Hi, the automation team at our camera plant fits out optical test benches, about 60 a year, and needs a motorized positioning stage. It holds a part in front of a fixed instrument, moves it in X, Y and Z, turns it about the line of sight and tilts it. Parts weigh up to 5 kg, so 50 N at the mounting face. Give us at least 350 mm of travel on each of X, Y and Z, at 30 mm/s level and 25 mm/s up and down. We want a full turn at 10°/s, and 12° of tilt to either side at 5°/s. The smallest step we can count on should be no more than 0.025 mm or 0.02°. The tilt must turn about a point 80 to 110 mm in front of the mounting face, where the part is, with nothing standing beside the part. If someone drives the turn past a full circle, no cable may suffer.

It bolts to an optical table with M6 holes on a 25 mm grid. Our fixture plates take four M4 screws on a 50 by 75 mm rectangle. Moving, without a part, it has to stay inside a guard of 1 m by 1 m by 1 m, and two people must be able to lift it, so 45 kg at most. The rooms are clean and dry. The drives sit in a separate cabinet and run on 24 V. When power fails the part must not sink or swing, and a broken sensor wire must stop the axis. Setters want to nudge everything but the height by hand with the power off. The plant's own fitters will look after it, so each axis should come off with hand tools and a plug, without soldering.

We'll build it in our own precision machine shop. Two limits: our gear hobber can't index more than 300 teeth, and we have no thread grinder.

## Design

**What the part's weight does to each axis**

The weights below are estimates from the layout.

- Height: the Z screw carries 3.7 kg of carriage and turning unit, 3.5 kg of table and tilting head, and the 5 kg part. That is 12.2 kg, or 120 N.
- Sideways tipping: with Y at its end, 26 kg stands 217 mm off X's centre line. 258 N × 0.217 m = 56 N m. On rails 112 mm apart that is 500 N up on one and down on the other. The guides must hold in both directions. Forwards, the head and part add about 30 N m, by estimate.
- Tilt: turned a quarter, a load at the mounting face hangs 97 mm from the tilt axis. 50 N × 0.097 m = 4.9 N m, and the cradle adds about 0.5.
- Turn: tilted 15°, that load sits 97 × sin 15° = 25 mm off the turning axis, 1.3 N m. With the head's own imbalance I estimate 1.9 N m.

**Stacking five axes**

| Choice | Taken | Alternative | Why it loses |
|---|---|---|---|
| Order | X and Y level, Z on top | Z at the bottom | Z would lift two more slides of about 9 kg each, more than doubling the load on its screw, brake and column |
| Slide drive | Ball screw, 4 mm lead | Toothed belt | Even a 10 mm pulley moves 31 mm a turn, 0.16 mm a full step against 0.025 allowed |
| Column | 12 mm plate with two gussets | Plate alone | 115 × 12³/12 = 16,600 mm⁴; the gussets add 276,000 even at their shallow top |
| Tilt | Cradle on curved guides | Yoke with two pivots | Its arms would stand beside the part |
| Cable through the turn | Slip ring | Loop of cable | Winds up when driven past a turn |

X, Y and Z are one slide design, 640 mm long without its motor, 158 wide and 62 high. Fitters then keep one set of spares; only Z's motor and connector differ, and it has no knob.

**One slide, three times**

Two 20 mm profile rails carry four recirculating blocks, 90 mm apart along the rail. A 12 mm ball screw runs in a preloaded angular contact pair at the motor end and floats in a deep-groove bearing at the tail. The travel is 400 mm. The limit sensors trip 1 mm beyond it, and the blocks meet the rail stops 10 mm beyond it.

A ball screw runs backwards under load. The 120 N on Z gives 120 × 0.004 × 0.9 / 2π = 0.07 N m, so Z's motor carries a spring-applied brake of 1 N m. X and Y have hand knobs on the rear shaft instead.

**Worms within the hobber's reach**

Both angles use a one-start worm, which is compact and resists being driven back. The turn has 160 teeth at module 0.5. For the tilt, the toothed sector must lie behind the cradle, about 120 mm from the pivot. At module 0.5 that would be 480 teeth to the circle, which the shop cannot index. Module 0.8 gives 300.

With no thread grinder, the worms are cut to size in steel of 450 HB and not heated afterwards. The bronze wheels are hobbed straight across and lapped with their worms. Lapping opens the mesh. To close it, the turntable's bearing is moved up to a jack screw, and the tilt's sector gets a thicker shim, ground to suit. The worms are 0.15 mm smaller in radius at crest and root to keep clearance there.

**Motor against load**

| Axis | Needs | Gives, rated | Speed | Full step |
|---|---|---|---|---|
| X, Y | 36 kg × 0.4 m/s² = 14 N, plus friction | 600 N | 40 mm/s at 600 rpm | 0.020 mm |
| Z | 120 N | 600 N | 30 mm/s at 450 rpm | 0.020 mm |
| Turn | 1.9 N m | 10.6 N m | 11.25°/s at 300 rpm | 0.011° |
| Tilt | 5.4 N m | 20 N m | 7°/s at 350 rpm | 0.006° |

All five motors are steppers with 200 full steps a turn. Slide force is 0.45 N m × 2π × 0.9 / 0.004 m = 636 N, rated at 600. In the worm drives I count on 0.2 N m from the motor and an efficiency of a third: 0.2 × 160 / 3 = 10.7 N m for the turn, rated at 10.6. At the turn's peak of 24 N m the worm pushes 24 / 0.040 = 600 N along its axis; its bearings take about 900 N.

**Pieces and how we make them**

At 60 stages a year no casting or moulding tool pays its way, so the shapes suit cutters, laser and press brake.

| Pieces | Material | Process | What it asks of the shape |
|---|---|---|---|
| Slide bases, carriages, rail stops, nut brackets, housings, bearing blocks, bracket, motor mount, connector box, adapter, tilt foot, tilt base, cradle | Aluminium 6061-T6 | Milled, anodized | Rounded pocket corners, seats finished in one clamping |
| Turntable, caps, knobs | Aluminium 6061-T6 | Turned | Round profile, few cross holes |
| Trays, chain brackets | Aluminium 5052-H32 | Laser-cut, bent | Inside radii 2.5 and 3.2 mm |
| Slide and tilt flags, home vane, tilt stop, shim | Stainless steel 304 | Laser-cut, flags bent | Flat blanks |
| Worms | Wear steel, 450 HB | Turned, journals ground | Centre holes in both ends |
| Worm wheel, sector | Phosphor bronze | Hobbed, lapped | Free run-out for the hob |
| Worm preload rings | Brass | Turned | M20 × 1 thread, key slot |
| Ball-screw spacers | Stainless steel 303 | Turned | Plain tube |
| Sensor boards | FR4 | Etched | Flat, all parts on one side |

Aluminium keeps the stack within a two-person lift. Rails, ball screws, bearings, curved guides, motors, couplings, slip ring and drag chains are bought.

**Cables that follow the motion**

Four screened trunks of 6.5 mm run in the X chain, two on each side of a separator. Y is crossed by a free loop between clips, and a second chain follows Z. Both chains bend at 42 mm radius. The tilt's leads pass a twelve-ring slip ring in the turntable's bore.

Each slide has its own D-sub, and so has the tilt unit. The sensors conduct while their beam is clear, so a broken core reads as a blocked beam.

**Building and servicing it**

Rails go on the base first, then the finished screw with its bearings, then the motor housing. X gets its carriage and chain. Y, the bracket and Z follow, each located by two dowels, and Z gets its carriage and chain. The turning unit goes on Z's carriage, then the adapter and the tilt unit. The tilt unit comes off from the front with four M5 screws. Trunks and plugs come last.

**Check against the brief**

| Target | Verdict |
|---|---|
| 5 kg part | Drives: met by calculation. Guides, bearings and bracket: to be tested under load |
| 350 mm travel | X and Y met, 400 mm. Z has 400 mm with the keep-out below, but misses with 335 mm if the turn is left free |
| Speeds | 40, 40 and 30 mm/s, 11.25 and 7°/s by motor rating; to be tested loaded |
| Full turn, 12° tilt | Tilt met, 15° each way. Full turn met, except in the lowest 65 mm of Z |
| Step size | 0.020 mm and 0.011° a full step by calculation; to be tested, above all on reversal, where play in the worm mesh adds to it. As drawn, both angles miss there: 0.04 mm of play is 0.057° on the turn, and on the tilt 0.019° plus a step of 0.006°. Jack screw and shim must close the mesh until play and step together stay within 0.02°. The ball nuts must be ordered preloaded, since a full step leaves them only 0.005 mm of play |
| Tilt point 80 to 110 mm out, sides free | Met, 97 mm |
| Turning past a circle | Met by the slip ring above the lowest 65 mm of Z; below that the tilt motor can strike the X chain |
| Table and fixture holes | Met: M6 clearance holes at 100 by 50 mm, which fall on the 25 mm grid, and M4 threads at 50 by 75 mm |
| 1 m guard | Met: 865 mm high, sweeping about 765 by 870 mm |
| 45 kg | Estimated at 35 kg by size and 39 kg by adding up the axes; to be weighed |
| Holding without power | Z is held once the brake has closed, 1 N m against 0.07. How far it sinks until then has to be worked out from the brake's closing time. Turn and tilt rely on lead angles of 2.4° and 3.5°; to be tested greased and under vibration |
| Broken sensor wire | At the limit sensors of X, Y, Z and tilt it reads as a limit. At the home sensors of X, Y, Z and the turn it reads as the flag, so the controller also stops an axis whose home sensor reads blocked away from home, or over more travel than its flag is wide. That is 16 mm on a slide, 0.4 s at 40 mm/s, and 4 mm at 45 mm radius on the turn, 5°. The stops themselves are to be tested with the controller |
| Nudging by hand | Met, knobs on four axes |
| Axis off with a plug | Met, once whatever stands on the axis is off and any tray, chain and cable clips on it are unscrewed. The turning unit takes the Z chain's bracket along, because its leads end in the connector there |
| 24 V | Met for motors and brake; the sensors also need 5 V from the cabinet |

Trade-offs, of which I accept all but the first two:

- **Keep-out.** At the bottom of Z the turning axis is 189 mm above the table and the tilt motor with its knob reaches 142 mm from it. Turned downward, it can hit the X chain in the lowest 65 mm of Z. The controller must home Z upward first and block those angles there. With the turn left free, 335 mm of height remains. No controller stops a hand on the knob, so before release the Z slide must sit 70 mm higher, which clears the chain over all 400 mm and at 865 + 70 = 935 mm still fits the guard. That takes a taller bracket, about 0.6 kg heavier, to be tested for sway. The run of the Z chain in its tray also has to be worked out for the raised slide, so that no link meets the tray anywhere in the travel. The model doesn't have this change yet: it still shows the Z slide at its lower height, on the shorter bracket.
- **Turn's wheel.** I estimate 330 MPa of tooth contact at rated torque, near the bronze's limit. A stall may mark the teeth: at the peak of 24 N m the contact rises to 330 × √(24 / 10.6) = 500 MPa. This stays open until the driver's current for the turn is limited so that a stall stays below rated torque; the load needs only 1.9 N m.
- **No encoders.** A lost step goes unnoticed until the next homing.
- **Few seals.** The wipers on the guide blocks suit a clean room only.

design.py (build123d, millimetres) builds the pieces and their assembly, and ends with product, the parts list, where each made piece names the folder of its shop programs. Part 1 of 4:

FILE: design.py
"""Five-axis motorized positioning stage: three equal ball-screw slides X, Y and Z, a worm rotary table R and a goniometer T."""
import math
from collections import defaultdict, namedtuple
from functools import cache

from build123d import *


# ---- Holes and screws
PX, NX, PY, NY, PZ, NZ = (1, 0, 0), (-1, 0, 0), (0, 1, 0), (0, -1, 0), (0, 0, 1), (0, 0, -1)
BOTH = (-1, 1)
PITCH = {2.5: 0.45, 3: 0.5, 4: 0.7, 5: 0.8, 6: 1}
CLEARANCE = {2.5: 2.9, 3: 3.4, 4: 4.5, 5: 5.5, 6: 6.6}
COUNTERBORE = {2.5: 5.2, 3: 6, 4: 8, 5: 9.5, 6: 11}
LEAD_IN, SLIP = 0.4, 0.02  # chamfer at a seat, play of a slip fit
TIGHT, DOWEL_TIGHT = 0.006, 0.03  # interference of a bearing on its journal, and of a dowel in aluminium
GRID = 25  # metric optical table: M6 at 25 mm
DOWEL_D, DOWEL_L, DOWEL_ROOM = 4, 10, 6.5  # ISO 2338, and the depth of its blind hole
STAGE_DOWELS = (1.5 * GRID, 2 * GRID)  # two of a carriage's four locate what it carries
STAND_OFF = 0.3  # a dowelled piece stays clear of the face beside its seat
EDGE_CHAMFER = 1

# A set of equal holes: their mouths lie at points, on a face that looks toward out.
Holes = namedtuple("Holes", "name kind size depth out points through sunk", defaults=(False, 0))


def four(a, b):
    return [(i * a, j * b) for i in BOTH for j in BOTH]


def ring(diameter, count, start=0):
    return [tuple(diameter / 2 * f(math.radians(start + 360 * k / count)) for f in (math.cos, math.sin)) for k in range(count)]


def at_z(z, points):
    return [(x, y, z) for x, y in points]


def pressed(name, out, points, through=0):
    """Holes that hold dowels: blind, or through this thickness."""
    return Holes(name, "reamed", DOWEL_D - DOWEL_TIGHT, through or DOWEL_ROOM, out, points, through > 0)


def slipped(*hole):
    """Holes that slip over dowels."""
    return pressed(*hole)._replace(size=DOWEL_D + SLIP)


# ---- Slide: x runs from the tail end to the motor, z up from the underside
WIDTH, LENGTH, HEIGHT = 158, 640, 62
EDGE = WIDTH / 2
TRAVEL, MID_TRAVEL = 400, 290
BASE_TOP, SEAT_Z, FLOOR_Z, FLOOR_HALF = 19, 16, 13, 45
AXIS_Z = 31
MOUNT_X = 307  # middle of the base's dowel pattern
RELIEF_HALF, RELIEF_DEPTH, RELIEF_R, RELIEF_END = 38, 7, 8.5, 556  # pockets in the underside

RAIL_Y, RAIL_W, RAIL_H, RAIL_START, RAIL_L, RAIL_PITCH, RAIL_SINK = 56, 20, 15.5, 10, 560, 60, 8.5  # 20 mm low-profile rail
BLOCK_X, BLOCK_W, BLOCK_H, BLOCK_L, BLOCK_STEEL, BLOCK_UNDER, BLOCK_BOLTS, WIPER = 45, 42, 28, 50, 29, 6, 32, 1.5
COVER_SCREW_D, COVER_SCREW_X, COVER_SCREW_Z, GREASE_SLOT, GREASE_Z = 2.5, 18.5, 25, (10, 2.5), 21
STOP_L, STOP_W, STOP_BOLTS = 10, 19.8, 10
CARRIAGE_Z = SEAT_Z + BLOCK_H
TUNNEL_HALF, TUNNEL_Z = 29, 52.5  # clears the bearing blocks

SCREW_D, SCREW_LEAD, JOURNAL, STUB = 12, 4, 8, 6.35  # ball screw 1204
SCREW_START, THREAD_START, THREAD_TURNS, SCREW_END, TRACK_W, TRACK_DEPTH = 8.5, 24, 134, 613, 2.8, 0.9
NUT_D, NUT_L, NUT_FLANGE_D, NUT_FLANGE_T, NUT_FLATS, NUT_PCD = 22, 35, 42, 8, 30, 32
NUT_BRACKET_L, NUT_BRACKET_W, NUT_BRACKET_Z = 30, 44, 15
NUT_FLOAT = 0.5  # the nut centres itself on the screw before its flange is tightened
BEARING_D, BEARING_W, BEARING_SPLIT, RACE_PLAY = 22, 7, 12.5, 0.06  # 608 and 708
PEDESTAL_W, PEDESTAL_SHOULDER, PEDESTAL_R, PEDESTAL_BLEND, PEDESTAL_BOLT_Y = 54, 44, 19, 5, 20
PEDESTAL_SIZE = (-PEDESTAL_W / 2, PEDESTAL_W / 2), (FLOOR_Z, AXIS_Z + PEDESTAL_R)
TAIL_X, TAIL_T, TAIL_BEARING_X = 8, 14, 11
FIXED_X, FIXED_T, FIXED_SHOULDER, FIXED_LIP_D, FIXED_BOLT_X, DOWEL_X, DOWEL_Y = 563, 20, 4, 18, 7, 15.5, 21
CAP_D, CAP_T, CAP_SPIGOT_D, CAP_BORE, CAP_PCD = 35, 4, 21.9, 17, 29
CAP_GAP = 0.4  # under the flange, so that the spigot clamps the outer rings at their least width
CAP_SPIGOT = FIXED_T - FIXED_SHOULDER - 2 * BEARING_W + CAP_GAP
SPACER_D, SPACER_BORE, SPACER_L, LOCKNUT_L = 12, JOURNAL + SLIP, 8, 6
COUPLING_X, COUPLING_D, COUPLING_L = 599, 25, 30
HOUSING_L, HOUSING_END, HOUSING_WALL, HOUSING_R = 57, 10, 5, 8.5
HOUSING_RIM = BASE_TOP + STAND_OFF
BASE_L = LENGTH - HOUSING_END
SOCKET_Y, SOCKET_Z = -58, 39
LEAD_Y, LEAD_Z = 42, 30  # hole for the motor's lead
GROMMET_D, GROMMET_BORE, GROMMET_TIGHT = 9.5, 7.5, 0.3
GROMMET_L = {"Grommet": 13, "Slip ring grommet": 6}
P_CLIP_X, P_CLIP_BORE, P_CLIP_WALL, P_CLIP_W, P_CLIP_REACH = (207, 367), 14.1, 1.2, 10, 13.5  # P-clips on the rear side
SENSOR_Y, FLAG_X, OVERRUN = -31, 30, 1
FLAG_T, FLAG_BEND_R, FLAG_W, FLAG_FOOT, FLAG_ARM_Z, FLAG_BOLTS, FLAG_BOLT_Y = 0.91, 1, 16, 12, (30, 40), 9, -38

# ---- Motors: front face at z = 0, shaft toward +z
BIG_FRAME, BIG_BOLTS, BIG_PILOT, BIG_SHAFT, BIG_FLANGE, BIG_L = 57, 47.14, 38.1, 21, 5, 54  # NEMA 23
BRAKED_STACK = (12, 32, 16, 41)  # front bell, laminations, rear bell, brake
BRAKE_CAP, BRAKE_CORNER, BRAKE_SCREWS, BRAKE_HEAD = 4, 18, (25.5, 16), (3.5, 2)
SMALL_FRAME, SMALL_BOLTS, SMALL_PILOT, SMALL_SHAFT, SMALL_SHAFT_D = 42, 31, 22, 16, 5  # NEMA 17
SMALL_STACK = (9, 28, 10)
SMALL_SINK = 3.5
Knob = namedtuple("Knob", "collar_d grip_d collar groove length bore set_screw set_length flat")
BIG_KNOB, SMALL_KNOB = Knob(46, 45, 6, 2, 17, STUB, 4, 16, 2.7), Knob(33, 32, 6, 2, 16, SMALL_SHAFT_D, 3, 10, 2)
KNOB_GAP, KNOB_GROOVE, KNOB_EDGE, KNOB_TICKS = 1, 1.5, 0.8, 20
TICK_D, TICK_OUT, TICK_SHORT, TICK_LONG = 0.8, 0.1, 2.5, 4.5

# ---- D-subs
DSub = namedtuple("DSub", "bolts rows pitch hood_top")
DE9, DE15, DA15 = DSub(25, (5, 4), 2.77, 21), DSub(25, (5, 5, 5), 2.29, 21), DSub(33.3, (8, 7), 2.77, 26)
DSUB_WINDOW_W, DSUB_WINDOW_R, DSUB_FLANGE, DSUB_EAR, DSUB_REAR, DSUB_SHELL = 11.5, 3.3, 1, 3, 6, 7
JACK_L, JACK_THREAD = 5, 4
HOOD_Z, HOOD_W, HOOD_NECK, HOOD_SCREW_Z = 7.2, 15, 4, 9
BOARD_L, BOARD_W, BOARD_T, BOARD_R, BOARD_BOLTS, BOARD_HOLE = 34, 12, 1.6, 3, 27, 2.7
FORK, FORK_GAP, FORK_SLOT_Z, FLAG_TIP = (4.2, 6.4, 8), 3, 3, 5
PLUG_X, PLUG_Y, PLUG = -6, -1.5, (5, 4.3, 2.9)

# ---- Drag chains, trays and their brackets, in the slide's frame
SHEET_T, SHEET_R, STRAP_T, STRAP_R = 2.28, 2.5, 3.04, 3.2
TRAY_W, TRAY_H, TRAY_BOLT_Z = 38, 20, 11
TRAY_BOLT_X = {-1: (39, 562), 1: (P_CLIP_X[0], 562)}  # by side: -1 is X's, 1 is Z's
TRAY_KEY_HOLE = 5.5
TRAY_SLOT_X, TRAY_SLOT, TRAY_GROMMET_WALL, TRAY_GROMMET_L = 618, (26, 20), 1.5, 4
LINK_PITCH, LINK_W, LINK_H, LINK_WALL, LINK_BAR, LINK_PIN, LINK_PLAY, LINK_FLOOR, LINK_STOP = 20, 29, 20, 4.4, 12, 5, 0.2, 2, 30
LINK_SEPARATOR = (4, 2)
CHAIN_Y, CHAIN_Z, CHAIN_R, CHAIN_ANCHOR, CHAIN_DIP = 98.4, SHEET_T + LINK_H / 2 + LINK_PLAY, 42, 573, 20
CHAIN_TOP = CHAIN_Z + 2 * CHAIN_R
END_BOLTS, ANCHOR_BOLT_X, TOW_BOLT_X = 10, 18, 8.5
Tow = namedtuple("Tow", "x z shelf_x strap_z")  # the tow link's pin from the carriage's middle, and its bracket
TOW = {-1: Tow(-119, CHAIN_TOP - LINK_PITCH * math.sin(math.radians(CHAIN_DIP)), (-128, -104), (43, 61)),
       1: Tow(-45, CHAIN_TOP, (-43, -26), (49, 61))}
SHELF_OUT, STRAP_END, STRAP_BOLT_X, STRAP_BOLT_Z, STRAP_SLOT_X, STRAP_SLOT = 114, 20, 12.5, 55, -62, (4.5, 11)
PANEL_X, PANEL_TOP = (-20, 26), 107  # the Z bracket's leaf for the D-sub of R and T
INLET_X, INLET, INLET_BOOT, INLET_BOLTS = 622, (30, 13.5, 19), (4, 18), 22  # base connector
STUD_D, STUD_L = 3, 8  # flush press-in studs

# ---- Z bracket: origin in the middle of the Y carriage's face
Z_BACK, PLATE_T, BRACKET_H = -40, 12, 498
PLATE_BACK = Z_BACK + PLATE_T
GUSSET_X, GUSSET_T, GUSSET_TOP, GUSSET_KNEE = 50, 15, 20, 110
PLATE_W = 2 * GUSSET_X + GUSSET_T
WINDOW_FRONT, WINDOW_BAR, WINDOW_R, WINDOW_Z = -9, 22, 8, ((27, 175), (207, 367))
GUSSET_CLIP_Z = 440
PLATE_WINDOW, PLATE_WINDOW_R = (70, 72), 10
FOOT_T, GUSSET_BOLT_Y, GUSSET_BOLT_Z = 12, (0, 34, 68), (40, 185, 330, 475)

# ---- Worm drive of R and T, along z from the mesh toward the motor
PRESSURE, BACKLASH, DEDENDUM = 20, 0.04, 1.25
WORM_RELIEF = 0.15  # off the worm's crest and root, which stay clear when the lapped mesh is closed
Gearing = namedtuple("Gearing", "module teeth worm_r lead_angle lead wheel_r worm_d root_r root_w")


def gearing(module, teeth, worm_r):
    """A one-start worm and its wheel."""
    angle = math.asin(module / (2 * worm_r))
    lead = math.pi * module / math.cos(angle)
    addendum, dedendum = module - WORM_RELIEF, DEDENDUM * module + WORM_RELIEF
    root_w = round(lead / 2 - 2 * dedendum * math.tan(math.radians(PRESSURE)), 2)
    return Gearing(module, teeth, worm_r, math.degrees(angle), lead, teeth * lead / (2 * math.pi), 2 * (worm_r + addendum), worm_r - dedendum, root_w)


R_GEAR = gearing(0.5, 160, 6)
T_GEAR = gearing(0.8, 300, 6.5)
WORM_HALF, WORM_SHAFT_D, WORM_STUB_D, WORM_END, CENTRE_HOLE = 10, 10, 6, 59.5, 1.8
WORM_BEARING, WORM_BEARING_D, WORM_BEARING_W, WORM_BEARING_SPLIT = 37, 19, 6, 13.5  # 719/8 at 25 degrees, face to face: each bears about 900 N along the worm
WORM_SEAT, WORM_JOURNAL = WORM_BEARING + WORM_BEARING_W, JOURNAL + TIGHT
RING_D, RING_PITCH, RING_L, RING_NOSE, RING_NOSE_D, RING_BORE, RING_SLOT = 20, 1, 8, 3, 18, 15.5, (2.5, 1.5)
WORM_LIP_D, WORM_THREAD, WORM_MOUTH, WORM_MOUTH_D, RING_CORE_D = 16, 45, 52, 20.5, 19.05  # the bearings pass through the thread's core
CLAMP_D, CLAMP_L, CLAMP_KEY_HOLE = 16, 20, 6
RING_LOCK = 48  # a set screw locks the preload ring

# ---- Rotary table R: origin on the Z carriage's face, y up, z outward
R_DROP = GRID
R_W, R_H, R_T, R_CORNER, R_BACK_CORNER, R_SUNK, R_SUNK_R = 118, 132, 40, 12, 4, 20, 11
R_WORM_X, R_WORM_Z = -R_GEAR.wheel_r - R_GEAR.worm_r, 22.5
ROLLER_BORE, ROLLER_SPLIT, ROLLER_D, ROLLER_W, ROLLER_Z, ROLLER_INNER_PCD, ROLLER_OUTER_PCD = 20, 41, 70, 12, 6, 28, 57  # crossed-roller ring RU42
R_CAVITY = ((92, 28), (84, 9))  # diameter and floor
ROLLER_FLOAT, R_JACK_Z = 0.4, 11  # a jack screw backs the ring off the worm to set the mesh
R_RELIEF, R_BOSS = (50, 5.5), (16, 12)  # diameter and level: under the inner ring, and round the slip ring's shaft
SLIP_D, SLIP_L, SLIP_FLANGE, SLIP_SHAFT_Z = 12.5, 39, (34, 2), 9  # capsule slip ring in the table's bore
WHEEL_Z, WHEEL_T, WHEEL_BORE, WHEEL_PCD = 19, 7, 35, 46
TABLE_D, TABLE_FACE, TABLE_RIM, TABLE_SKIRT_D, TABLE_GAP, TABLE_BORE, TABLE_TICKS = 100, 54, 45, 96, 0.5, 14, 72
TABLE_PILOT_D, TABLE_PILOT, TABLE_SPIGOT, TABLE_SHOULDER_D, TABLE_STEP_D, VANE_Z = 40, 2, 4, 53, 76, 31
VANE_R, VANE_BOLT_R, VANE_FOOT, VANE_W = 45, 33.5, (18, 8), 4
R_BOARD_Y, R_BOARD_Z = VANE_R + FLAG_TIP, VANE_Z - FLAG_T / 2
R_POCKET, R_WINDOW, R_WINDOW_Y, R_POCKET_Z, POCKET_R = 35, 21, 40, (18.5, 37), 3.3
R_GROOVE, R_GROOVE_DEPTH, R_GROOVE_Y, R_GROOVE_X, R_GROOVE_R = 7, 8, 38, -15.5, 12  # way of R's leads
T_GROOVE_DEPTH, T_GROOVE_TURN = 4, (-15, 26)  # way of the slip ring's fixed lead
R_MOUNT_T, R_MOUNT_CORNER, R_MOUNT_BOLT = 12, 3, 14.5
BOX_W, BOX_Z, BOX_H, BOX_LIP_X, BOX_WALL, BOX_ROOM_R, BOX_BOLT_PITCH, BOX_LEAD_Y = 15, (1, 37.5), 36, 20, 2, 5, 13, 28
BOX_X = (R_WORM_X + SMALL_FRAME / 2, R_WORM_X + SMALL_FRAME / 2 + BOX_W)
ADAPTER, ADAPTER_R = (100, 120, 10), 6
T_FOOT, T_FOOT_R = (76, 120, 10), 4
FOOT_GROOVE_END, FOOT_GROOVE_DEPTH = (-50, -42), 6  # way of the slip ring's turning lead

# ---- Goniometer T: origin on the base's underside, x along the worm, y along the pivot
T_X, T_W, T_TOP, T_FACE, CRADLE_HALF = (-78, 66), 88, 43, 54, 50.5
CRADLE_W = T_W - 0.6
T_PIVOT, T_RANGE = 151, 15
T_STOP_ANGLE, T_STOP_PIN, T_STOP_PROUD = 17, (37, 49.6), 3.5  # two pins in the cradle's lower side meet a tab, with the limit flag still in its beam
T_STOP_HALF, T_STOP_Z, T_STOP_SHOULDER, T_STOP_BOLT = 17, (18.5, 28, 40, 46), 8, (12, 23)
T_WORM_Z = T_PIVOT - T_GEAR.wheel_r - T_GEAR.worm_r
CRADLE_R, CHEEK_R, T_SEAT_R, T_SEAT_HALF, T_ARC = 112, 112.5, 122, 38, 27
GUIDE_T, GUIDE_W, GUIDE_OUTER_Y, GUIDE_INNER_Y, GUIDE_GRIP = 9, 9, 33.5, 24, 7
GIB_GAP, GIB_R, GIB_ANGLE = 0.5, 117.5, 18  # three set screws in the lower cheek preload the guides
T_SEAT_Y = (-T_SEAT_HALF - GIB_GAP, T_SEAT_HALF)
RIDGE_R, RIDGE_HALF, CHANNEL_HALF, CHANNEL_Z = 114, GUIDE_INNER_Y - GUIDE_W / 2, 17, 45
SHIM_T, SHIM_BLANK = 0.5, 0.76  # ground to suit: a thicker shim closes the mesh, a thinner one opens it
SECTOR_TOP = CHANNEL_Z - SHIM_T
SECTOR_HALF, SECTOR_W, SECTOR_FLANGE, SECTOR_BOLTS, SECTOR_DOWEL = 40, 8, (36, 33.8, 4), (12.5, 10), (6.5, 12)
T_FLAG_X, T_FLAG_BLADE, T_FLAG_Y, T_FLAG_INNER, T_FLAG_R = (-17, 34), 6, 15.5, 6, 121
T_BOARD_X = 4  # each limit trips half a degree beyond the range
T_POCKET, T_POCKET_R, T_BOARD_Z, T_DROP_Y = (2 * WORM_BEARING, 57), 5, 23.4, 24
T_WIRING, T_WIRING_DEPTH, T_SOCKET_Z, T_LEAD_Y = (50, 58), 12, 8, -25

POSE = {"X": 312, "Y": 309, "Z": 309}


def seat_z(radius, x):
    """Height at x of an arc about the goniometer's pivot."""
    return T_PIVOT - math.sqrt(radius**2 - x**2)


def on_arc(radius, angle):
    return radius * math.sin(math.radians(angle)), T_PIVOT - radius * math.cos(math.radians(angle))


def gusset_back(z):
    """The gusset's rear edge at height z."""
    return EDGE - (EDGE - GUSSET_TOP) * max(z - GUSSET_KNEE, 0) / (BRACKET_H - GUSSET_KNEE)


# ---- Hole patterns of a slide
RAIL_BOLT_X = [RAIL_START + 10 + RAIL_PITCH * k for k in range(10)]
STOP_X = (RAIL_START - STOP_L / 2, RAIL_START + RAIL_L + STOP_L / 2)
MOUNT_ROWS = [MOUNT_X + GRID * k for k in range(-10, 7, 4)]
RELIEF_X = [(a + 10, b - 10) for a, b in zip(MOUNT_ROWS, [*MOUNT_ROWS[1:], RELIEF_END + 10])]
SENSOR_X = [MID_TRAVEL + FLAG_X + k * (TRAVEL / 2 + FLAG_W / 2 + OVERRUN) for k in (-1, 0, 1)]  # limit, home, limit
HOUSING_BOLTS = [(s * y, 7) for s in BOTH for y in (40, 70)]
NUT_BOLTS = [(y, AXIS_Z + z) for y, z in ring(NUT_PCD, 4, 45)]
BLOCK_PATTERN = [(x, y + s * BLOCK_BOLTS / 2) for x, y in four(BLOCK_X, RAIL_Y) for s in BOTH]
NUT_PATTERN = four(8.5, 17)
BASE_DOWEL_PATTERN = [(MOUNT_X - s * STAGE_DOWELS[1], s * STAGE_DOWELS[0]) for s in BOTH]
HOUSING_DOWEL_PATTERN = [(s * 14, FLOOR_Z / 2) for s in BOTH]
CLAMP_SCREW = 0.33  # a coupling's clamp screws lie this share of its diameter off the axis

BASE_RAILS = Holes("rails", "tapped", 5, SEAT_Z, PZ, [(x, s * RAIL_Y, SEAT_Z) for s in BOTH for x in RAIL_BOLT_X], True)
BASE_STOPS = Holes("rail stops", "tapped", 3, 9.5, PZ, [(x, s * RAIL_Y + k * STOP_BOLTS / 2, SEAT_Z) for x in STOP_X for s in BOTH for k in BOTH])
BASE_PEDESTALS = Holes("bearing blocks", "tapped", 5, FLOOR_Z, PZ, [(x, s * PEDESTAL_BOLT_Y, FLOOR_Z) for x in (TAIL_X + TAIL_T / 2, FIXED_X + FIXED_BOLT_X) for s in BOTH], True)
BASE_DOWELS = pressed("bearing block dowels", PZ, [(FIXED_X + DOWEL_X, s * DOWEL_Y, FLOOR_Z) for s in BOTH], FLOOR_Z)
BASE_MOUNT_DOWELS = slipped("mounting dowels", PZ, at_z(FLOOR_Z, BASE_DOWEL_PATTERN), FLOOR_Z)
BASE_END_DOWELS = pressed("housing dowels", PX, [(BASE_L, y, z) for y, z in HOUSING_DOWEL_PATTERN])
BASE_SENSORS = Holes("sensor boards", "tapped", 2.5, FLOOR_Z - RELIEF_DEPTH, PZ, [(x + s * BOARD_BOLTS / 2, SENSOR_Y, FLOOR_Z) for x in SENSOR_X for s in BOTH], True)
BASE_MOUNT = Holes("mounting", "clear", 6, FLOOR_Z, PZ, [(x, s * GRID, FLOOR_Z) for x in MOUNT_ROWS for s in BOTH], True, 6.5)
BASE_END = Holes("housing", "tapped", 5, 13, PX, [(BASE_L, y, z) for y, z in HOUSING_BOLTS])
BASE_SIDES = [Holes("tray and clips", "tapped", 4, 9, (0, s, 0), [(x, s * EDGE, TRAY_BOLT_Z) for x in sorted({*TRAY_BOLT_X[s], *P_CLIP_X * (s > 0)})]) for s in BOTH]
STOP_HOLES = Holes("screws", "clear", 3, RAIL_H, PZ, [(0, s * STOP_BOLTS / 2, RAIL_H) for s in BOTH], True, 3.5)

GRID_PLACES = [(GRID * i, GRID * j, HEIGHT) for i in range(-3, 4) for j in range(-3, 4) if abs(i) != 2 or abs(j) < 2]
CARRIAGE_GRID = Holes("25 mm grid", "tapped", 6, HEIGHT - CARRIAGE_Z, PZ, [p for p in GRID_PLACES if max(abs(p[0]), abs(p[1])) < 3 * GRID], True)
CARRIAGE_RIM = CARRIAGE_GRID._replace(name="grid at the edge", size=4, points=[p for p in GRID_PLACES if p not in CARRIAGE_GRID.points])  # thread size
CARRIAGE_DOWELS = pressed("dowels", PZ, at_z(HEIGHT, four(*STAGE_DOWELS)), HEIGHT - CARRIAGE_Z)
CARRIAGE_BLOCKS = Holes("guide blocks", "clear", 5, HEIGHT - CARRIAGE_Z, PZ, at_z(HEIGHT, BLOCK_PATTERN), True, 5.5)
CARRIAGE_NUT = Holes("nut bracket", "clear", 4, HEIGHT - TUNNEL_Z, PZ, at_z(HEIGHT, NUT_PATTERN), True, 4.5)
CARRIAGE_FLAG = Holes("flag", "tapped", 3, 6.5, NZ, [(s * FLAG_BOLTS / 2, FLAG_BOLT_Y, CARRIAGE_Z) for s in BOTH])
CARRIAGE_SIDES = [Holes("chain bracket", "tapped", 4, 9, (0, s, 0), [(k * STRAP_BOLT_X, s * EDGE, STRAP_BOLT_Z) for k in BOTH]) for s in BOTH]
NUT_BRACKET_TOP = Holes("carriage", "tapped", 4, 8.5, PZ, at_z(TUNNEL_Z, NUT_PATTERN))
NUT_BRACKET_FACE = Holes("nut flange", "tapped", 4, 9.5, PX, [(NUT_BRACKET_L / 2, y, z) for y, z in NUT_BOLTS])
NUT_SEAT = Holes("nut seat", "bored", NUT_D + NUT_FLOAT, NUT_BRACKET_L, PX, [(NUT_BRACKET_L / 2, 0, AXIS_Z)], True)

TAIL_SEAT = Holes("bearing seat", "bored", BEARING_D, TAIL_T, PX, [(TAIL_T, 0, AXIS_Z)], True)
TAIL_BOLTS = Holes("screws", "clear", 5, PEDESTAL_SHOULDER - FLOOR_Z, PZ, [(TAIL_T / 2, s * PEDESTAL_BOLT_Y, PEDESTAL_SHOULDER) for s in BOTH], True, 5.5)
FIXED_BOLTS = TAIL_BOLTS._replace(points=[(FIXED_BOLT_X, s * PEDESTAL_BOLT_Y, PEDESTAL_SHOULDER) for s in BOTH])
FIXED_DOWELS = slipped("dowels", PZ, [(DOWEL_X, s * DOWEL_Y, PEDESTAL_SHOULDER) for s in BOTH], PEDESTAL_SHOULDER - FLOOR_Z)
FIXED_SEAT = Holes("bearing seat", "bored", BEARING_D, FIXED_T - FIXED_SHOULDER, PX, [(FIXED_T, 0, AXIS_Z)])
FIXED_LIP = Holes("shaft passage", "plain", FIXED_LIP_D, FIXED_T, PX, FIXED_SEAT.points, True)
FIXED_CAP = Holes("cap", "tapped", 3, 7.5, PX, [(FIXED_T, y, AXIS_Z + z) for y, z in ring(CAP_PCD, 4, 45)])
CAP_HOLES = Holes("screws", "clear", 3, CAP_T, PZ, at_z(CAP_T, ring(CAP_PCD, 4, 45)), True)

HOUSING_PILOT = Holes("motor pilot", "bored", BIG_PILOT, HOUSING_END, PX, [(HOUSING_END, 0, AXIS_Z)], True)
HOUSING_MOTOR = Holes("motor", "tapped", 4, HOUSING_END, PX, [(HOUSING_END, y, AXIS_Z + z) for y, z in four(BIG_BOLTS / 2, BIG_BOLTS / 2)], True)
HOUSING_BASE = Holes("base", "clear", 5, HOUSING_END, PX, [(HOUSING_END, y, z) for y, z in HOUSING_BOLTS], True, 5.5)
HOUSING_JACKS = Holes("jack screws", "tapped", 3, HOUSING_END, PX, [(HOUSING_END, SOCKET_Y, SOCKET_Z + s * DE9.bolts / 2) for s in BOTH], True)
HOUSING_DOWELS = slipped("dowels", PX, [(HOUSING_END, y, z) for y, z in HOUSING_DOWEL_PATTERN], HOUSING_END)
HOUSING_LEAD = Holes("motor lead", "plain", GROMMET_D, HOUSING_END, PX, [(HOUSING_END, LEAD_Y, LEAD_Z)], True)
HOUSING_KEY = Holes("coupling key", "plain", CLAMP_KEY_HOLE, HOUSING_WALL, PY, [(COUPLING_X + 4 - BASE_L, EDGE, AXIS_Z + CLAMP_SCREW * COUPLING_D)], True)

# ---- Hole patterns of the bracket
GUSSET_LEAN = math.atan2(EDGE - GUSSET_TOP, BRACKET_H - GUSSET_KNEE)
GUSSET_CLIP = Holes("cable clip", "tapped", 4, 9, (0, math.cos(GUSSET_LEAN), math.sin(GUSSET_LEAN)), [(0, gusset_back(GUSSET_CLIP_Z), GUSSET_CLIP_Z)])
GUSSET_FRONT = Holes("back plate", "tapped", 5, 11, NY, [(0, PLATE_BACK, z) for z in GUSSET_BOLT_Z])
GUSSET_FOOT = Holes("foot", "tapped", 5, 11, NZ, [(0, y, FOOT_T) for y in GUSSET_BOLT_Y])
FOOT_GUSSETS = Holes("gussets", "clear", 5, FOOT_T, NZ, [(s * GUSSET_X, y, 0) for s in BOTH for y in GUSSET_BOLT_Y], True, 5.5)
FOOT_FRONT = Holes("back plate", "tapped", 5, 11, NY, [(x, PLATE_BACK, FOOT_T / 2) for x in (-GRID, 0, GRID)])
FOOT_DOWN = Holes("carriage", "clear", 6, FOOT_T, PZ, [(s * GRID, y, FOOT_T) for s in BOTH for y in (0, GRID, 2 * GRID)], True, 6.5)
PLATE_BOLTS = Holes("gussets and foot", "clear", 5, PLATE_T, NY, [(s * GUSSET_X, Z_BACK, z) for s in BOTH for z in GUSSET_BOLT_Z] + [(x, Z_BACK, z) for x, _, z in FOOT_FRONT.points], True, 5.5)
PLATE_SLIDE = Holes("Z slide", "tapped", 6, PLATE_T, NY, [(s * GRID, Z_BACK, STAND_OFF + z) for z in MOUNT_ROWS for s in BOTH], True)
FOOT_DOWELS = slipped("carriage dowels", PZ, [(s * STAGE_DOWELS[0], STAGE_DOWELS[1], FOOT_T) for s in BOTH], FOOT_T)
FOOT_FRONT_DOWELS = pressed("back plate dowels", NY, [(s * STAGE_DOWELS[0], PLATE_BACK, FOOT_T / 2) for s in BOTH])
PLATE_FOOT_DOWELS = slipped("foot dowels", NY, [(x, Z_BACK, z) for x, _, z in FOOT_FRONT_DOWELS.points], PLATE_T)
PLATE_SLIDE_DOWELS = pressed("Z slide dowels", NY, [(-y, Z_BACK, STAND_OFF + x) for x, y in BASE_DOWEL_PATTERN], PLATE_T)
PLATE_WINDOW_Z = [(a + b) / 2 for a, b in zip(MOUNT_ROWS, MOUNT_ROWS[1:])]

R_TOP = R_H / 2
R_MOUNT_PATTERN = [(0, -R_MOUNT_BOLT), (0, R_MOUNT_BOLT), (R_MOUNT_BOLT, 0)]
R_MOUNT_DOWELS = [(s * 8, SMALL_BOLTS / 2) for s in BOTH]
TABLE_DOWEL, T_FOOT_DOWEL_PATTERN = [(0, 35)], [(s * 30, 0) for s in BOTH]
R_ROWS = ((6, 2 * GRID), (4, -2 * GRID))  # screw and height: the lower row goes into the carriage's edge
R_CORNER_BOLTS = [Holes("carriage, corner", "clear", size, R_SUNK, PZ, [(2 * GRID, y, R_SUNK)], True, 9) for size, y in R_ROWS]
R_INNER_BOLTS = [Holes("carriage, worm side", "clear", size, R_T, PZ, [(-GRID, y, R_T)], True, 29) for size, y in R_ROWS]
R_ROLLER_SEAT = Holes("roller ring seat", "bored", ROLLER_D + ROLLER_FLOAT, R_CAVITY[1][1] - ROLLER_Z, PZ, [(0, 0, R_CAVITY[1][1])])
R_ROLLER_BOLTS = Holes("roller ring", "tapped", 3, ROLLER_Z, PZ, at_z(ROLLER_Z, ring(ROLLER_OUTER_PCD, 6, 30)), True)
R_TOP_BOLTS = Holes("motor mount", "tapped", 3, 8.5, PY, [(R_WORM_X + x, R_TOP, R_WORM_Z - y) for x, y in R_MOUNT_PATTERN])
R_TOP_DOWELS = pressed("motor mount dowels", PY, [(R_WORM_X + x, R_TOP, R_WORM_Z - y) for x, y in R_MOUNT_DOWELS])
R_BACK_DOWELS = slipped("carriage dowels", NZ, [(s * STAGE_DOWELS[1], R_DROP - STAGE_DOWELS[0], 0) for s in BOTH])
R_BOARD_BOLTS = Holes("sensor board", "tapped", 2.5, 7, PY, [(s * BOARD_BOLTS / 2, R_BOARD_Y, R_BOARD_Z) for s in BOTH], True)
R_KEY_HOLE = Holes("coupling key", "plain", CLAMP_KEY_HOLE, R_W / 2 + R_WORM_X, NX, [(-R_W / 2, WORM_MOUTH + 4, R_WORM_Z - CLAMP_SCREW * CLAMP_D)])
R_RING_LOCK = Holes("ring lock", "tapped", 3, R_T - R_WORM_Z - RING_D / 2 + 0.2, PZ, [(R_WORM_X, RING_LOCK, R_T)], True)
R_JACK = Holes("mesh jack", "tapped", 3, (R_W - R_CAVITY[1][0]) / 2 + 0.2, NX, [(-R_W / 2, 0, R_JACK_Z)], True)
MOUNT_PILOT = Holes("motor pilot", "bored", SMALL_PILOT, R_MOUNT_T, PZ, [(0, 0, R_MOUNT_T)], True)
MOUNT_MOTOR = Holes("motor", "tapped", 3, R_MOUNT_T, PZ, at_z(R_MOUNT_T, four(SMALL_BOLTS / 2, SMALL_BOLTS / 2)), True)
MOUNT_BOLTS = Holes("housing", "clear", 3, R_MOUNT_T, PZ, at_z(R_MOUNT_T, R_MOUNT_PATTERN), True, 3.5)
MOUNT_DOWELS = slipped("dowels", PZ, at_z(R_MOUNT_T, R_MOUNT_DOWELS), R_MOUNT_T)
MOUNT_BOX = Holes("box", "tapped", 3, 6.5, PX, [(SMALL_FRAME / 2, y, R_MOUNT_T / 2) for y in (-BOX_BOLT_PITCH / 2, BOX_BOLT_PITCH / 2)])
BOX_BOLTS = Holes("motor mount", "clear", 3, BOX_W, PX, [(BOX_X[1], z, R_WORM_Z - y) for _, y, z in MOUNT_BOX.points], True)
BOX_LEAD = Holes("motor lead", "plain", 8, BOX_WALL, NX, [(BOX_X[0], BOX_LEAD_Y, R_WORM_Z)], True)
TABLE_TOP = TABLE_FACE + TABLE_PILOT
TABLE_HUB_Z = ROLLER_Z + ROLLER_W
TABLE_BOLTS = Holes("roller ring", "clear", 3, TABLE_TOP - TABLE_HUB_Z, PZ, at_z(TABLE_TOP, ring(ROLLER_INNER_PCD, 6)), True, 25)
TABLE_WORK = Holes("adapter", "tapped", 5, 9, PZ, at_z(TABLE_FACE, four(GRID, GRID)))
TABLE_CLOCK = pressed("adapter dowel", PZ, at_z(TABLE_FACE, TABLE_DOWEL))
TABLE_SLIP = Holes("slip ring", "tapped", 2.5, 6, PZ, at_z(TABLE_TOP, ring(ROLLER_INNER_PCD, 2, 90)))
TABLE_WHEEL = Holes("wheel", "tapped", 3, 7.5, NZ, at_z(WHEEL_Z + WHEEL_T, ring(WHEEL_PCD, 4, 45)))
TABLE_VANE = Holes("vane", "tapped", 2.5, 6, NZ, [(s * FLAG_BOLTS / 2, VANE_BOLT_R, VANE_Z) for s in BOTH])
WHEEL_SEAT = Holes("hub seat", "bored", WHEEL_BORE, WHEEL_T, PZ, [(0, 0, WHEEL_Z + WHEEL_T)], True)
WHEEL_BOLTS = Holes("screws", "clear", 3, WHEEL_T, NZ, at_z(WHEEL_Z, ring(WHEEL_PCD, 4, 45)), True, 3.5)
# A key reaches the roller ring's screws through table and wheel, one after the other as the table is turned.
TABLE_KEY = Holes("roller ring key", "plain", CLEARANCE[3], TABLE_FACE - VANE_Z, PZ, [(0, -ROLLER_OUTER_PCD / 2, TABLE_FACE)], True)
WHEEL_KEY = TABLE_KEY._replace(depth=WHEEL_T, out=NZ, points=[(0, -ROLLER_OUTER_PCD / 2, WHEEL_Z)])
ADAPTER_PILOT = Holes("table pilot", "bored", TABLE_PILOT_D, ADAPTER[2], NZ, [(0, 0, 0)], True)
ADAPTER_BOLTS = Holes("table", "clear", 5, ADAPTER[2], PZ, at_z(ADAPTER[2], four(GRID, GRID)), True, 5.5)
ADAPTER_FOOT = Holes("goniometer", "tapped", 5, ADAPTER[2], PZ, at_z(ADAPTER[2], four(GRID, 2 * GRID)), True)
ADAPTER_DOWELS = slipped("dowels", PZ, at_z(ADAPTER[2], TABLE_DOWEL + T_FOOT_DOWEL_PATTERN), ADAPTER[2])
T_FOOT_PATTERN = four(31, 14)
T_FOOT_BOLTS = Holes("adapter", "clear", 5, T_FOOT[2], PZ, at_z(T_FOOT[2], four(GRID, 2 * GRID)), True, 5.5)
T_FOOT_BASE = Holes("base", "clear", 4, T_FOOT[2], NZ, at_z(0, T_FOOT_PATTERN), True, 4.5)
T_FOOT_DOWELS = pressed("dowels", PZ, at_z(T_FOOT[2], T_FOOT_DOWEL_PATTERN), T_FOOT[2])

GUIDE_OUTER_X, GUIDE_INNER_X = (20, 42), (0, 30)
T_GUIDE_BOLTS = [Holes("guide rails", "clear", 3, seat_z(T_SEAT_R, x) + 1, NZ, at_z(0, four(x, GUIDE_OUTER_Y)), True, round(seat_z(T_SEAT_R, x) - GUIDE_GRIP, 1)) for x in GUIDE_OUTER_X]
T_BASE_FOOT = Holes("foot", "tapped", 4, 10, NZ, at_z(0, T_FOOT_PATTERN))
T_BASE_DOWELS = slipped("foot dowels", NZ, at_z(0, T_FOOT_DOWEL_PATTERN))
T_STOP_BOLTS = Holes("stop", "tapped", 4, 9, NY, [(s * T_STOP_BOLT[0], -T_W / 2, T_STOP_BOLT[1]) for s in BOTH])
T_KEY_HOLE = Holes("coupling key", "plain", CLAMP_KEY_HOLE, T_W / 2, NY, [(-WORM_MOUTH - 4, -T_W / 2, T_WORM_Z - CLAMP_SCREW * CLAMP_D)])
T_RING_LOCK = Holes("ring lock", "tapped", 3, T_WORM_Z - RING_D / 2 + 0.2, NZ, [(-RING_LOCK, 0, 0)], True)
T_GIBS = Holes("guide preload", "tapped", 3, T_W / 2 + T_SEAT_Y[0], NY, [(x, -T_W / 2, z) for x, z in (on_arc(GIB_R, k * GIB_ANGLE) for k in (-1, 0, 1))], True)
T_BOARD_BOLTS = Holes("sensor boards", "tapped", 2.5, 5.5, PZ, [(k * BOARD_BOLTS / 2 - s * T_BOARD_X, s * T_FLAG_Y, T_BOARD_Z) for s in BOTH for k in BOTH])
T_DROPS = Holes("sensor leads", "plain", 6, T_BOARD_Z - T_WIRING_DEPTH, PZ, [(-s * (PLUG_X + T_BOARD_X), s * T_DROP_Y, T_BOARD_Z) for s in BOTH], True)
T_SPARE = Holes("accessories", "tapped", 3, 6, PZ, [(T_X[0] + 11, s * GRID, T_TOP) for s in BOTH])
T_MOTOR_BOLTS = Holes("motor", "tapped", 3, 7.5, NX, [(T_X[0], y, T_WORM_Z + z) for y, z in four(SMALL_BOLTS / 2, SMALL_BOLTS / 2)])
T_PILOT = Holes("motor pilot", "bored", SMALL_PILOT, 3, NX, [(T_X[0], 0, T_WORM_Z)])
T_JACKS = Holes("jack screws", "tapped", 3, 6, NY, [(s * DE9.bolts / 2, -T_W / 2, T_SOCKET_Z) for s in BOTH])
CRADLE_WORK = Holes("work face", "tapped", 4, 14, PZ, [(GRID * i, y, T_FACE) for i in (-1, 0, 1) for y in (-37.5, -12.5, 0, 12.5, 37.5)], True)
CRADLE_GUIDES = [Holes("guide rails", "clear", 3, T_FACE - seat_z(CRADLE_R, x) + 1, PZ, at_z(T_FACE, sorted(set(four(x, GUIDE_INNER_Y)))), True, round(T_FACE - seat_z(CRADLE_R, x) - GUIDE_GRIP, 1)) for x in GUIDE_INNER_X]
CRADLE_SECTOR = Holes("sector", "tapped", 3, 6, NZ, at_z(CHANNEL_Z, four(*SECTOR_BOLTS)))
SECTOR_HOLES = Holes("screws", "clear", 3, SECTOR_FLANGE[2], NZ, at_z(SECTOR_TOP - SECTOR_FLANGE[2], four(*SECTOR_BOLTS)), True)
SECTOR_DOWEL_PATTERN = four(*SECTOR_DOWEL)[::3]
CRADLE_DOWELS = pressed("sector dowels", NZ, at_z(CHANNEL_Z, SECTOR_DOWEL_PATTERN))
CRADLE_PINS = pressed("stop pins", NY, [(s * T_STOP_PIN[0], -CRADLE_W / 2, T_STOP_PIN[1]) for s in BOTH])._replace(depth=8)
SECTOR_DOWELS = slipped("dowels", NZ, at_z(SECTOR_TOP - SECTOR_FLANGE[2], SECTOR_DOWEL_PATTERN), SECTOR_FLANGE[2])
SHIM_HOLES = [Holes("screws and dowels", "clear", d, SHIM_T, NZ, at_z(SECTOR_TOP, points), True) for d, points in ((3, four(*SECTOR_BOLTS)), (DOWEL_D, SECTOR_DOWEL_PATTERN))]


def worm_bore(mouth, out, reach):
    """The stepped bore for a worm, from a face that lies reach from the mesh."""
    step = lambda name, kind, d, end: Holes(name, kind, d, reach - end, out, [mouth])
    return [step("coupling room", "plain", WORM_MOUTH_D, WORM_MOUTH), step("ring thread", "fine", RING_D, WORM_THREAD), step("thread run-out", "plain", RING_CORE_D, WORM_SEAT),
            step("bearing seats", "shouldered", WORM_BEARING_D, -WORM_SEAT), step("shaft end relief", "plain", WORM_LIP_D, -WORM_SEAT - 2)]


R_WORM_BORE = worm_bore((R_WORM_X, R_TOP, R_WORM_Z), PY, R_TOP)
T_WORM_BORE = worm_bore((T_X[0], 0, T_WORM_Z), NX, -T_X[0])


def knob_set_screw(knob):
    return Holes("set screw", "tapped", knob.set_screw, knob.grip_d / 2, PX, [(knob.grip_d / 2, 0, (knob.collar + knob.groove + knob.length) / 2)])


def tray_bolts(side):
    """End link, and on the X tray the base connector."""
    points = [(CHAIN_ANCHOR + ANCHOR_BOLT_X, side * CHAIN_Y + s * END_BOLTS / 2) for s in BOTH]
    points += [(INLET_X, side * CHAIN_Y + s * INLET_BOLTS / 2) for s in BOTH if side < 0]
    return Holes("studs", "plain", STUD_D, SHEET_T, PZ, at_z(SHEET_T, points), True)


def shelf_z(side):
    return TOW[side].z - LINK_H / 2 - LINK_PLAY


def shelf_bolts(side):
    return Holes("studs", "plain", STUD_D, STRAP_T, PZ, [(TOW[side].x + TOW_BOLT_X, side * CHAIN_Y + s * END_BOLTS / 2, shelf_z(side)) for s in BOTH], True)


# ---- Features, used inside BuildPart and BuildSketch
CUT = Mode.SUBTRACT
UPWARD, DOWNWARD = (Align.CENTER, Align.CENTER, Align.MIN), (Align.CENTER, Align.CENTER, Align.MAX)


def block(x, y, z, mode=Mode.ADD):
    """A box between two x, two y and two z."""
    with Locations(tuple(sum(v) / 2 for v in (x, y, z))):
        Box(*(abs(v[1] - v[0]) for v in (x, y, z)), mode=mode)


def disc(d, z0, z1, mode=Mode.ADD):
    with Locations((0, 0, min(z0, z1))):
        Cylinder(d / 2, abs(z1 - z0), align=UPWARD, mode=mode)


def about(size):
    return -size / 2, size / 2


def drill(*sets):
    for holes in sets:
        d = CLEARANCE[holes.size] if holes.kind == "clear" else holes.size
        with Locations(*[Plane(p, z_dir=holes.out) for p in holes.points]):
            Cylinder(d / 2, holes.depth, align=DOWNWARD, mode=CUT)
            if holes.kind == "tapped" and not holes.through:
                Cylinder((d - PITCH[d]) / 2, holes.depth + 2 * PITCH[d], align=DOWNWARD, mode=CUT)
            if holes.kind == "bored":
                Cone(d / 2, d / 2 + LEAD_IN, LEAD_IN, align=DOWNWARD, mode=CUT)
            if holes.sunk:
                with Locations((0, 0, -holes.sunk)):
                    Cylinder(COUNTERBORE[holes.size] / 2, holes.sunk + 3, align=UPWARD, mode=CUT)


def outline(plane, corners):
    """A face through corners (u, v), or (u, v, radius) where one is rounded."""
    with BuildSketch(plane) as sketch:
        Polygon(*[c[:2] for c in corners], align=None)
        for corner in corners:
            if len(corner) > 2:
                fillet(sketch.vertices().sort_by_distance((*corner[:2], 0))[0], corner[2])
    return sketch.sketch


def rounded(plane, u, v, radius):
    return outline(plane, [(u[0], v[0], radius), (u[1], v[0], radius), (u[1], v[1], radius), (u[0], v[1], radius)])


def prism(face, way, length, mode=Mode.ADD):
    extrude(face, amount=length, dir=way, mode=mode)


def turned(corners, mode=Mode.ADD):
    """Revolves corners (diameter, z) about z."""
    revolve(outline(Plane.XZ, [(d / 2, z) for d, z in corners]), Axis.Z, mode=mode)


def break_top(part):
    """Chamfers the rim of the highest face."""
    chamfer(part.faces().sort_by(Axis.Z)[-1].outer_wire().edges(), EDGE_CHAMFER)


def across(y):
    """The plane at y, with x and z as its coordinates."""
    return Plane.XZ.offset(-y)


def ticks(diameter, count, z, way):
    """Scale marks engraved in a rim from its edge at z; every second one is long."""
    marks = ring(diameter + 2 * TICK_OUT, count)
    return [Holes("scale", "tick", TICK_D, length, way, at_z(z, marks[k::2])) for k, length in enumerate((TICK_LONG, TICK_SHORT))]


# ---- Pieces of a slide
def base_reliefs():
    return [rounded(Plane.XY, x, about(2 * RELIEF_HALF), RELIEF_R) for x in RELIEF_X]


@cache
def make_slide_base():
    shoulder = RAIL_Y + RAIL_W / 2
    with BuildPart() as part:
        block((0, BASE_L), about(WIDTH), (0, BASE_TOP))
        block((0, BASE_L), (-shoulder, shoulder), (SEAT_Z, BASE_TOP), CUT)
        block((0, BASE_L), (-FLOOR_HALF, FLOOR_HALF), (FLOOR_Z, SEAT_Z), CUT)
        for relief in base_reliefs():
            prism(relief, PZ, RELIEF_DEPTH, CUT)
        drill(BASE_RAILS, BASE_STOPS, BASE_PEDESTALS, BASE_DOWELS, BASE_SENSORS, BASE_MOUNT, BASE_MOUNT_DOWELS, BASE_END, BASE_END_DOWELS, *BASE_SIDES)
    return part.part


@cache
def make_rail_stop():
    with BuildPart() as part:
        block(about(STOP_L), about(STOP_W), (0, RAIL_H))
        drill(STOP_HOLES)
    return part.part


@cache
def make_carriage():
    with BuildPart() as part:
        block(about(WIDTH), about(WIDTH), (CARRIAGE_Z, HEIGHT))
        block(about(WIDTH), (-TUNNEL_HALF, TUNNEL_HALF), (CARRIAGE_Z, TUNNEL_Z), CUT)
        break_top(part)
        drill(CARRIAGE_GRID, CARRIAGE_RIM, CARRIAGE_DOWELS, CARRIAGE_BLOCKS, CARRIAGE_NUT, CARRIAGE_FLAG, *CARRIAGE_SIDES)
    return part.part


@cache
def make_nut_bracket():
    with BuildPart() as part:
        block(about(NUT_BRACKET_L), about(NUT_BRACKET_W), (NUT_BRACKET_Z, TUNNEL_Z))
        drill(NUT_SEAT, NUT_BRACKET_FACE, NUT_BRACKET_TOP)
    return part.part


def pedestal_outline():
    with BuildSketch(Plane.YZ) as sketch:
        with Locations((0, AXIS_Z)):
            Circle(PEDESTAL_R)
            Rectangle(PEDESTAL_W, PEDESTAL_R, align=(Align.CENTER, Align.MAX), mode=CUT)
        with Locations((0, FLOOR_Z)):
            Rectangle(PEDESTAL_W, PEDESTAL_SHOULDER - FLOOR_Z, align=(Align.CENTER, Align.MIN))
        fillet([v for v in sketch.vertices() if abs(v.Y - PEDESTAL_SHOULDER) < 0.01 and abs(v.X) < PEDESTAL_R], PEDESTAL_BLEND)
    return sketch.sketch


@cache
def make_tail_block():
    with BuildPart() as part:
        prism(pedestal_outline(), PX, TAIL_T)
        drill(TAIL_SEAT, TAIL_BOLTS)
    return part.part


@cache
def make_bearing_block():
    with BuildPart() as part:
        prism(pedestal_outline(), PX, FIXED_T)
        drill(FIXED_SEAT, FIXED_LIP, FIXED_CAP, FIXED_BOLTS, FIXED_DOWELS)
    return part.part


CAP_PROFILE = [(CAP_BORE, -CAP_SPIGOT), (CAP_SPIGOT_D - 2 * LEAD_IN, -CAP_SPIGOT), (CAP_SPIGOT_D, LEAD_IN - CAP_SPIGOT), (CAP_SPIGOT_D, 0), (CAP_D, 0), (CAP_D, CAP_T), (CAP_BORE, CAP_T)]


@cache
def make_bearing_cap():
    with BuildPart() as part:
        turned(CAP_PROFILE)
        drill(CAP_HOLES)
    return part.part


@cache
def make_spacer():
    with BuildPart() as part:
        disc(SPACER_D, 0, SPACER_L)
        disc(SPACER_BORE, 0, SPACER_L, CUT)
    return part.part


def housing_room():
    mouth, half = HOUSING_END - HOUSING_L, EDGE - HOUSING_WALL
    return outline(Plane.XY, [(mouth - 20, -half), (0, -half, HOUSING_R), (0, half, HOUSING_R), (mouth - 20, half)])


def dsub_window_size(sub):
    return sub.bolts - 5, DSUB_WINDOW_W


def dsub_window(plane, sub=DE9):
    """Cut-out for a D-sub, long along the plane's x."""
    return rounded(plane, *map(about, dsub_window_size(sub)), DSUB_WINDOW_R)


HOUSING_SOCKET = Plane((HOUSING_END, SOCKET_Y, SOCKET_Z), x_dir=PZ, z_dir=PX)

@cache
def make_end_housing():
    with BuildPart() as part:
        block((HOUSING_END - HOUSING_L, 0), about(WIDTH), (HOUSING_RIM, HEIGHT))
        block((0, HOUSING_END), about(WIDTH), (0, HEIGHT))
        break_top(part)
        prism(housing_room(), PZ, HEIGHT - HOUSING_WALL, CUT)
        block((-HOUSING_L, 0), about(WIDTH), (0, HOUSING_RIM), CUT)
        prism(dsub_window(HOUSING_SOCKET), NX, HOUSING_END, CUT)
        drill(HOUSING_PILOT, HOUSING_MOTOR, HOUSING_BASE, HOUSING_DOWELS, HOUSING_JACKS, HOUSING_LEAD, HOUSING_KEY)
    return part.part


def knob_profile(knob):
    grip = knob.collar + knob.groove
    waist = knob.grip_d - 2 * KNOB_GROOVE
    return [(knob.bore + SLIP, 0), (knob.collar_d, 0), (knob.collar_d, knob.collar), (waist, knob.collar), (waist, grip), (knob.grip_d, grip),
            (knob.grip_d, knob.length - KNOB_EDGE), (knob.grip_d - 2 * KNOB_EDGE, knob.length), (knob.bore + SLIP, knob.length)]


def dial_knob(knob):
    with BuildPart() as part:
        turned(knob_profile(knob))
        drill(knob_set_screw(knob), *ticks(knob.collar_d, KNOB_TICKS, 0, NZ))
    return part.part


@cache
def make_slide_knob():
    return dial_knob(BIG_KNOB)


@cache
def make_head_knob():
    return dial_knob(SMALL_KNOB)


def angle_section(plane, corner, u_end, v_end, t, r):
    """A strip bent once: the outer corner, and where its legs end along u and v."""
    u, v = corner
    du, dv = math.copysign(t, u_end - u), math.copysign(t, v_end - v)
    return outline(plane, [(u, v, r + t), (u_end, v), (u_end, v + dv), (u + du, v + dv, r), (u + du, v_end), (u, v_end)])


FLAG_LOW = FLOOR_Z + BOARD_T + FLAG_TIP
FLAG_HOLES = Holes("screws", "clear", 3, FLAG_T, NZ, [(x, y, z - FLAG_T) for x, y, z in CARRIAGE_FLAG.points], True)


@cache
def make_slide_flag():
    back = SENSOR_Y + FLAG_T / 2
    with BuildPart() as part:
        prism(angle_section(Plane.YZ.offset(-FLAG_W / 2), (back, CARRIAGE_Z), back - FLAG_FOOT, FLAG_ARM_Z[0], FLAG_T, FLAG_BEND_R), PX, FLAG_W)
        block((0, FLAG_X), (back - FLAG_T, back), FLAG_ARM_Z)
        block((FLAG_X - FLAG_W / 2, FLAG_X + FLAG_W / 2), (back - FLAG_T, back), (FLAG_LOW, FLAG_ARM_Z[1]))
        drill(FLAG_HOLES)
    return part.part


@cache
def make_sensor_board():
    with BuildPart() as part:
        prism(rounded(Plane.XY, about(BOARD_L), about(BOARD_W), BOARD_R), PZ, BOARD_T)
        with GridLocations(BOARD_BOLTS, 0, 2, 1):
            Hole(BOARD_HOLE / 2)
    return part.part


# ---- Trays and chain brackets: side is -1 or 1 along the slide's y
PANEL_SOCKET = Plane((sum(PANEL_X) / 2, EDGE + STRAP_T, CHAIN_TOP), x_dir=PX, z_dir=PY)
PANEL_JACKS = Holes("jack screws", "tapped", 3, STRAP_T, PY, [(sum(PANEL_X) / 2 + s * DA15.bolts / 2, EDGE + STRAP_T, CHAIN_TOP) for s in BOTH], True)


def tray_holes(side):
    return Holes("base", "clear", 4, SHEET_T, (0, side, 0), [(x, side * (EDGE + SHEET_T), TRAY_BOLT_Z) for x in TRAY_BOLT_X[side]], True)


def tray_key_holes(side):
    return Holes("key", "plain", TRAY_KEY_HOLE, SHEET_T, (0, side, 0), [(x, side * (EDGE + TRAY_W), TRAY_BOLT_Z) for x in TRAY_BOLT_X[side]], True)


def strap_holes(side):
    return Holes("carriage", "clear", 4, STRAP_T, (0, side, 0), [(s * STRAP_BOLT_X, side * (EDGE + STRAP_T), STRAP_BOLT_Z) for s in BOTH], True)


def channel(side):
    near, far, t = side * EDGE, side * (EDGE + TRAY_W), side * SHEET_T
    prism(outline(Plane.YZ, [(near, TRAY_H), (near, 0, SHEET_R + SHEET_T), (far, 0, SHEET_R + SHEET_T), (far, TRAY_H), (far - t, TRAY_H),
                                           (far - t, SHEET_T, SHEET_R), (near + t, SHEET_T, SHEET_R), (near + t, TRAY_H)]), PX, LENGTH)
    drill(tray_holes(side), tray_key_holes(side), tray_bolts(side))


def oval(z, grown=0):
    """The cable slot of the Z tray."""
    with BuildSketch(Plane.XY.offset(z)) as sketch:
        with Locations((TRAY_SLOT_X, CHAIN_Y)):
            SlotOverall(*(size + 2 * grown for size in TRAY_SLOT))
    return sketch.sketch


@cache
def make_x_tray():
    with BuildPart() as part:
        channel(-1)
    return part.part


@cache
def make_z_tray():
    with BuildPart() as part:
        channel(1)
        prism(oval(0), PZ, SHEET_T, CUT)
    return part.part


def chain_bracket(side):
    """A strap on the carriage's edge, with a shelf for the tow link."""
    tow, y = TOW[side], side * EDGE
    prism(angle_section(Plane.YZ.offset(tow.shelf_x[0]), (y, shelf_z(side)), side * SHELF_OUT, tow.strap_z[0], STRAP_T, STRAP_R), PX, tow.shelf_x[1] - tow.shelf_x[0])
    block((tow.shelf_x[0], STRAP_END), (y, y + side * STRAP_T), tow.strap_z)
    drill(strap_holes(side), shelf_bolts(side))


@cache
def make_x_chain_bracket():
    with BuildPart() as part:
        chain_bracket(-1)
        with BuildSketch(across(-EDGE)):
            with Locations((STRAP_SLOT_X, sum(TOW[-1].strap_z) / 2)):
                SlotOverall(STRAP_SLOT[1], STRAP_SLOT[0], rotation=90)
        extrude(amount=STRAP_T, mode=CUT)
    return part.part


@cache
def make_z_chain_bracket():
    with BuildPart() as part:
        block(PANEL_X, (EDGE, EDGE + STRAP_T), (TOW[1].strap_z[0], PANEL_TOP))
        chain_bracket(1)
        prism(dsub_window(PANEL_SOCKET, DA15), NY, STRAP_T, CUT)
        drill(PANEL_JACKS)
    return part.part


# ---- Z bracket
def gusset_outline():
    return outline(Plane.YZ.offset(-GUSSET_T / 2), [(PLATE_BACK, FOOT_T), (EDGE, FOOT_T), (EDGE, GUSSET_KNEE, 100), (GUSSET_TOP, BRACKET_H, 3), (PLATE_BACK, BRACKET_H)])


def gusset_windows():
    windows = []
    for low, high in WINDOW_Z:
        knee = [(EDGE - WINDOW_BAR, GUSSET_KNEE, 80)] if low < GUSSET_KNEE else []
        windows.append(outline(Plane.YZ.offset(-GUSSET_T / 2), [(WINDOW_FRONT, low, WINDOW_R), (gusset_back(low) - WINDOW_BAR, low, WINDOW_R), *knee,
                                                                (gusset_back(high) - WINDOW_BAR, high, WINDOW_R), (WINDOW_FRONT, high, WINDOW_R)]))
    return windows


@cache
def make_gusset():
    with BuildPart() as part:
        prism(gusset_outline(), PX, GUSSET_T)
        for window in gusset_windows():
            prism(window, PX, GUSSET_T, CUT)
        drill(GUSSET_FRONT, GUSSET_FOOT, GUSSET_CLIP)
    return part.part


def plate_windows():
    return [rounded(across(Z_BACK), about(PLATE_WINDOW[0]), (z - PLATE_WINDOW[1] / 2, z + PLATE_WINDOW[1] / 2), PLATE_WINDOW_R) for z in PLATE_WINDOW_Z]


@cache
def make_back_plate():
    with BuildPart() as part:
        block(about(PLATE_W), (Z_BACK, PLATE_BACK), (STAND_OFF, BRACKET_H))
        for window in plate_windows():
            prism(window, PY, PLATE_T, CUT)
        drill(PLATE_BOLTS, PLATE_SLIDE, PLATE_FOOT_DOWELS, PLATE_SLIDE_DOWELS)
    return part.part


@cache
def make_bracket_foot():
    with BuildPart() as part:
        block(about(PLATE_W), (PLATE_BACK, EDGE), (0, FOOT_T))
        drill(FOOT_DOWN, FOOT_DOWELS, FOOT_GUSSETS, FOOT_FRONT, FOOT_FRONT_DOWELS)
    return part.part


# ---- Worm drive
def thread_groove(section, lead, radius):
    """One right-handed turn of a groove whose section lies in the XZ plane."""
    with BuildPart() as part:
        sweep(section, Edge.make_helix(lead, lead, radius), is_frenet=True)
    return part.part
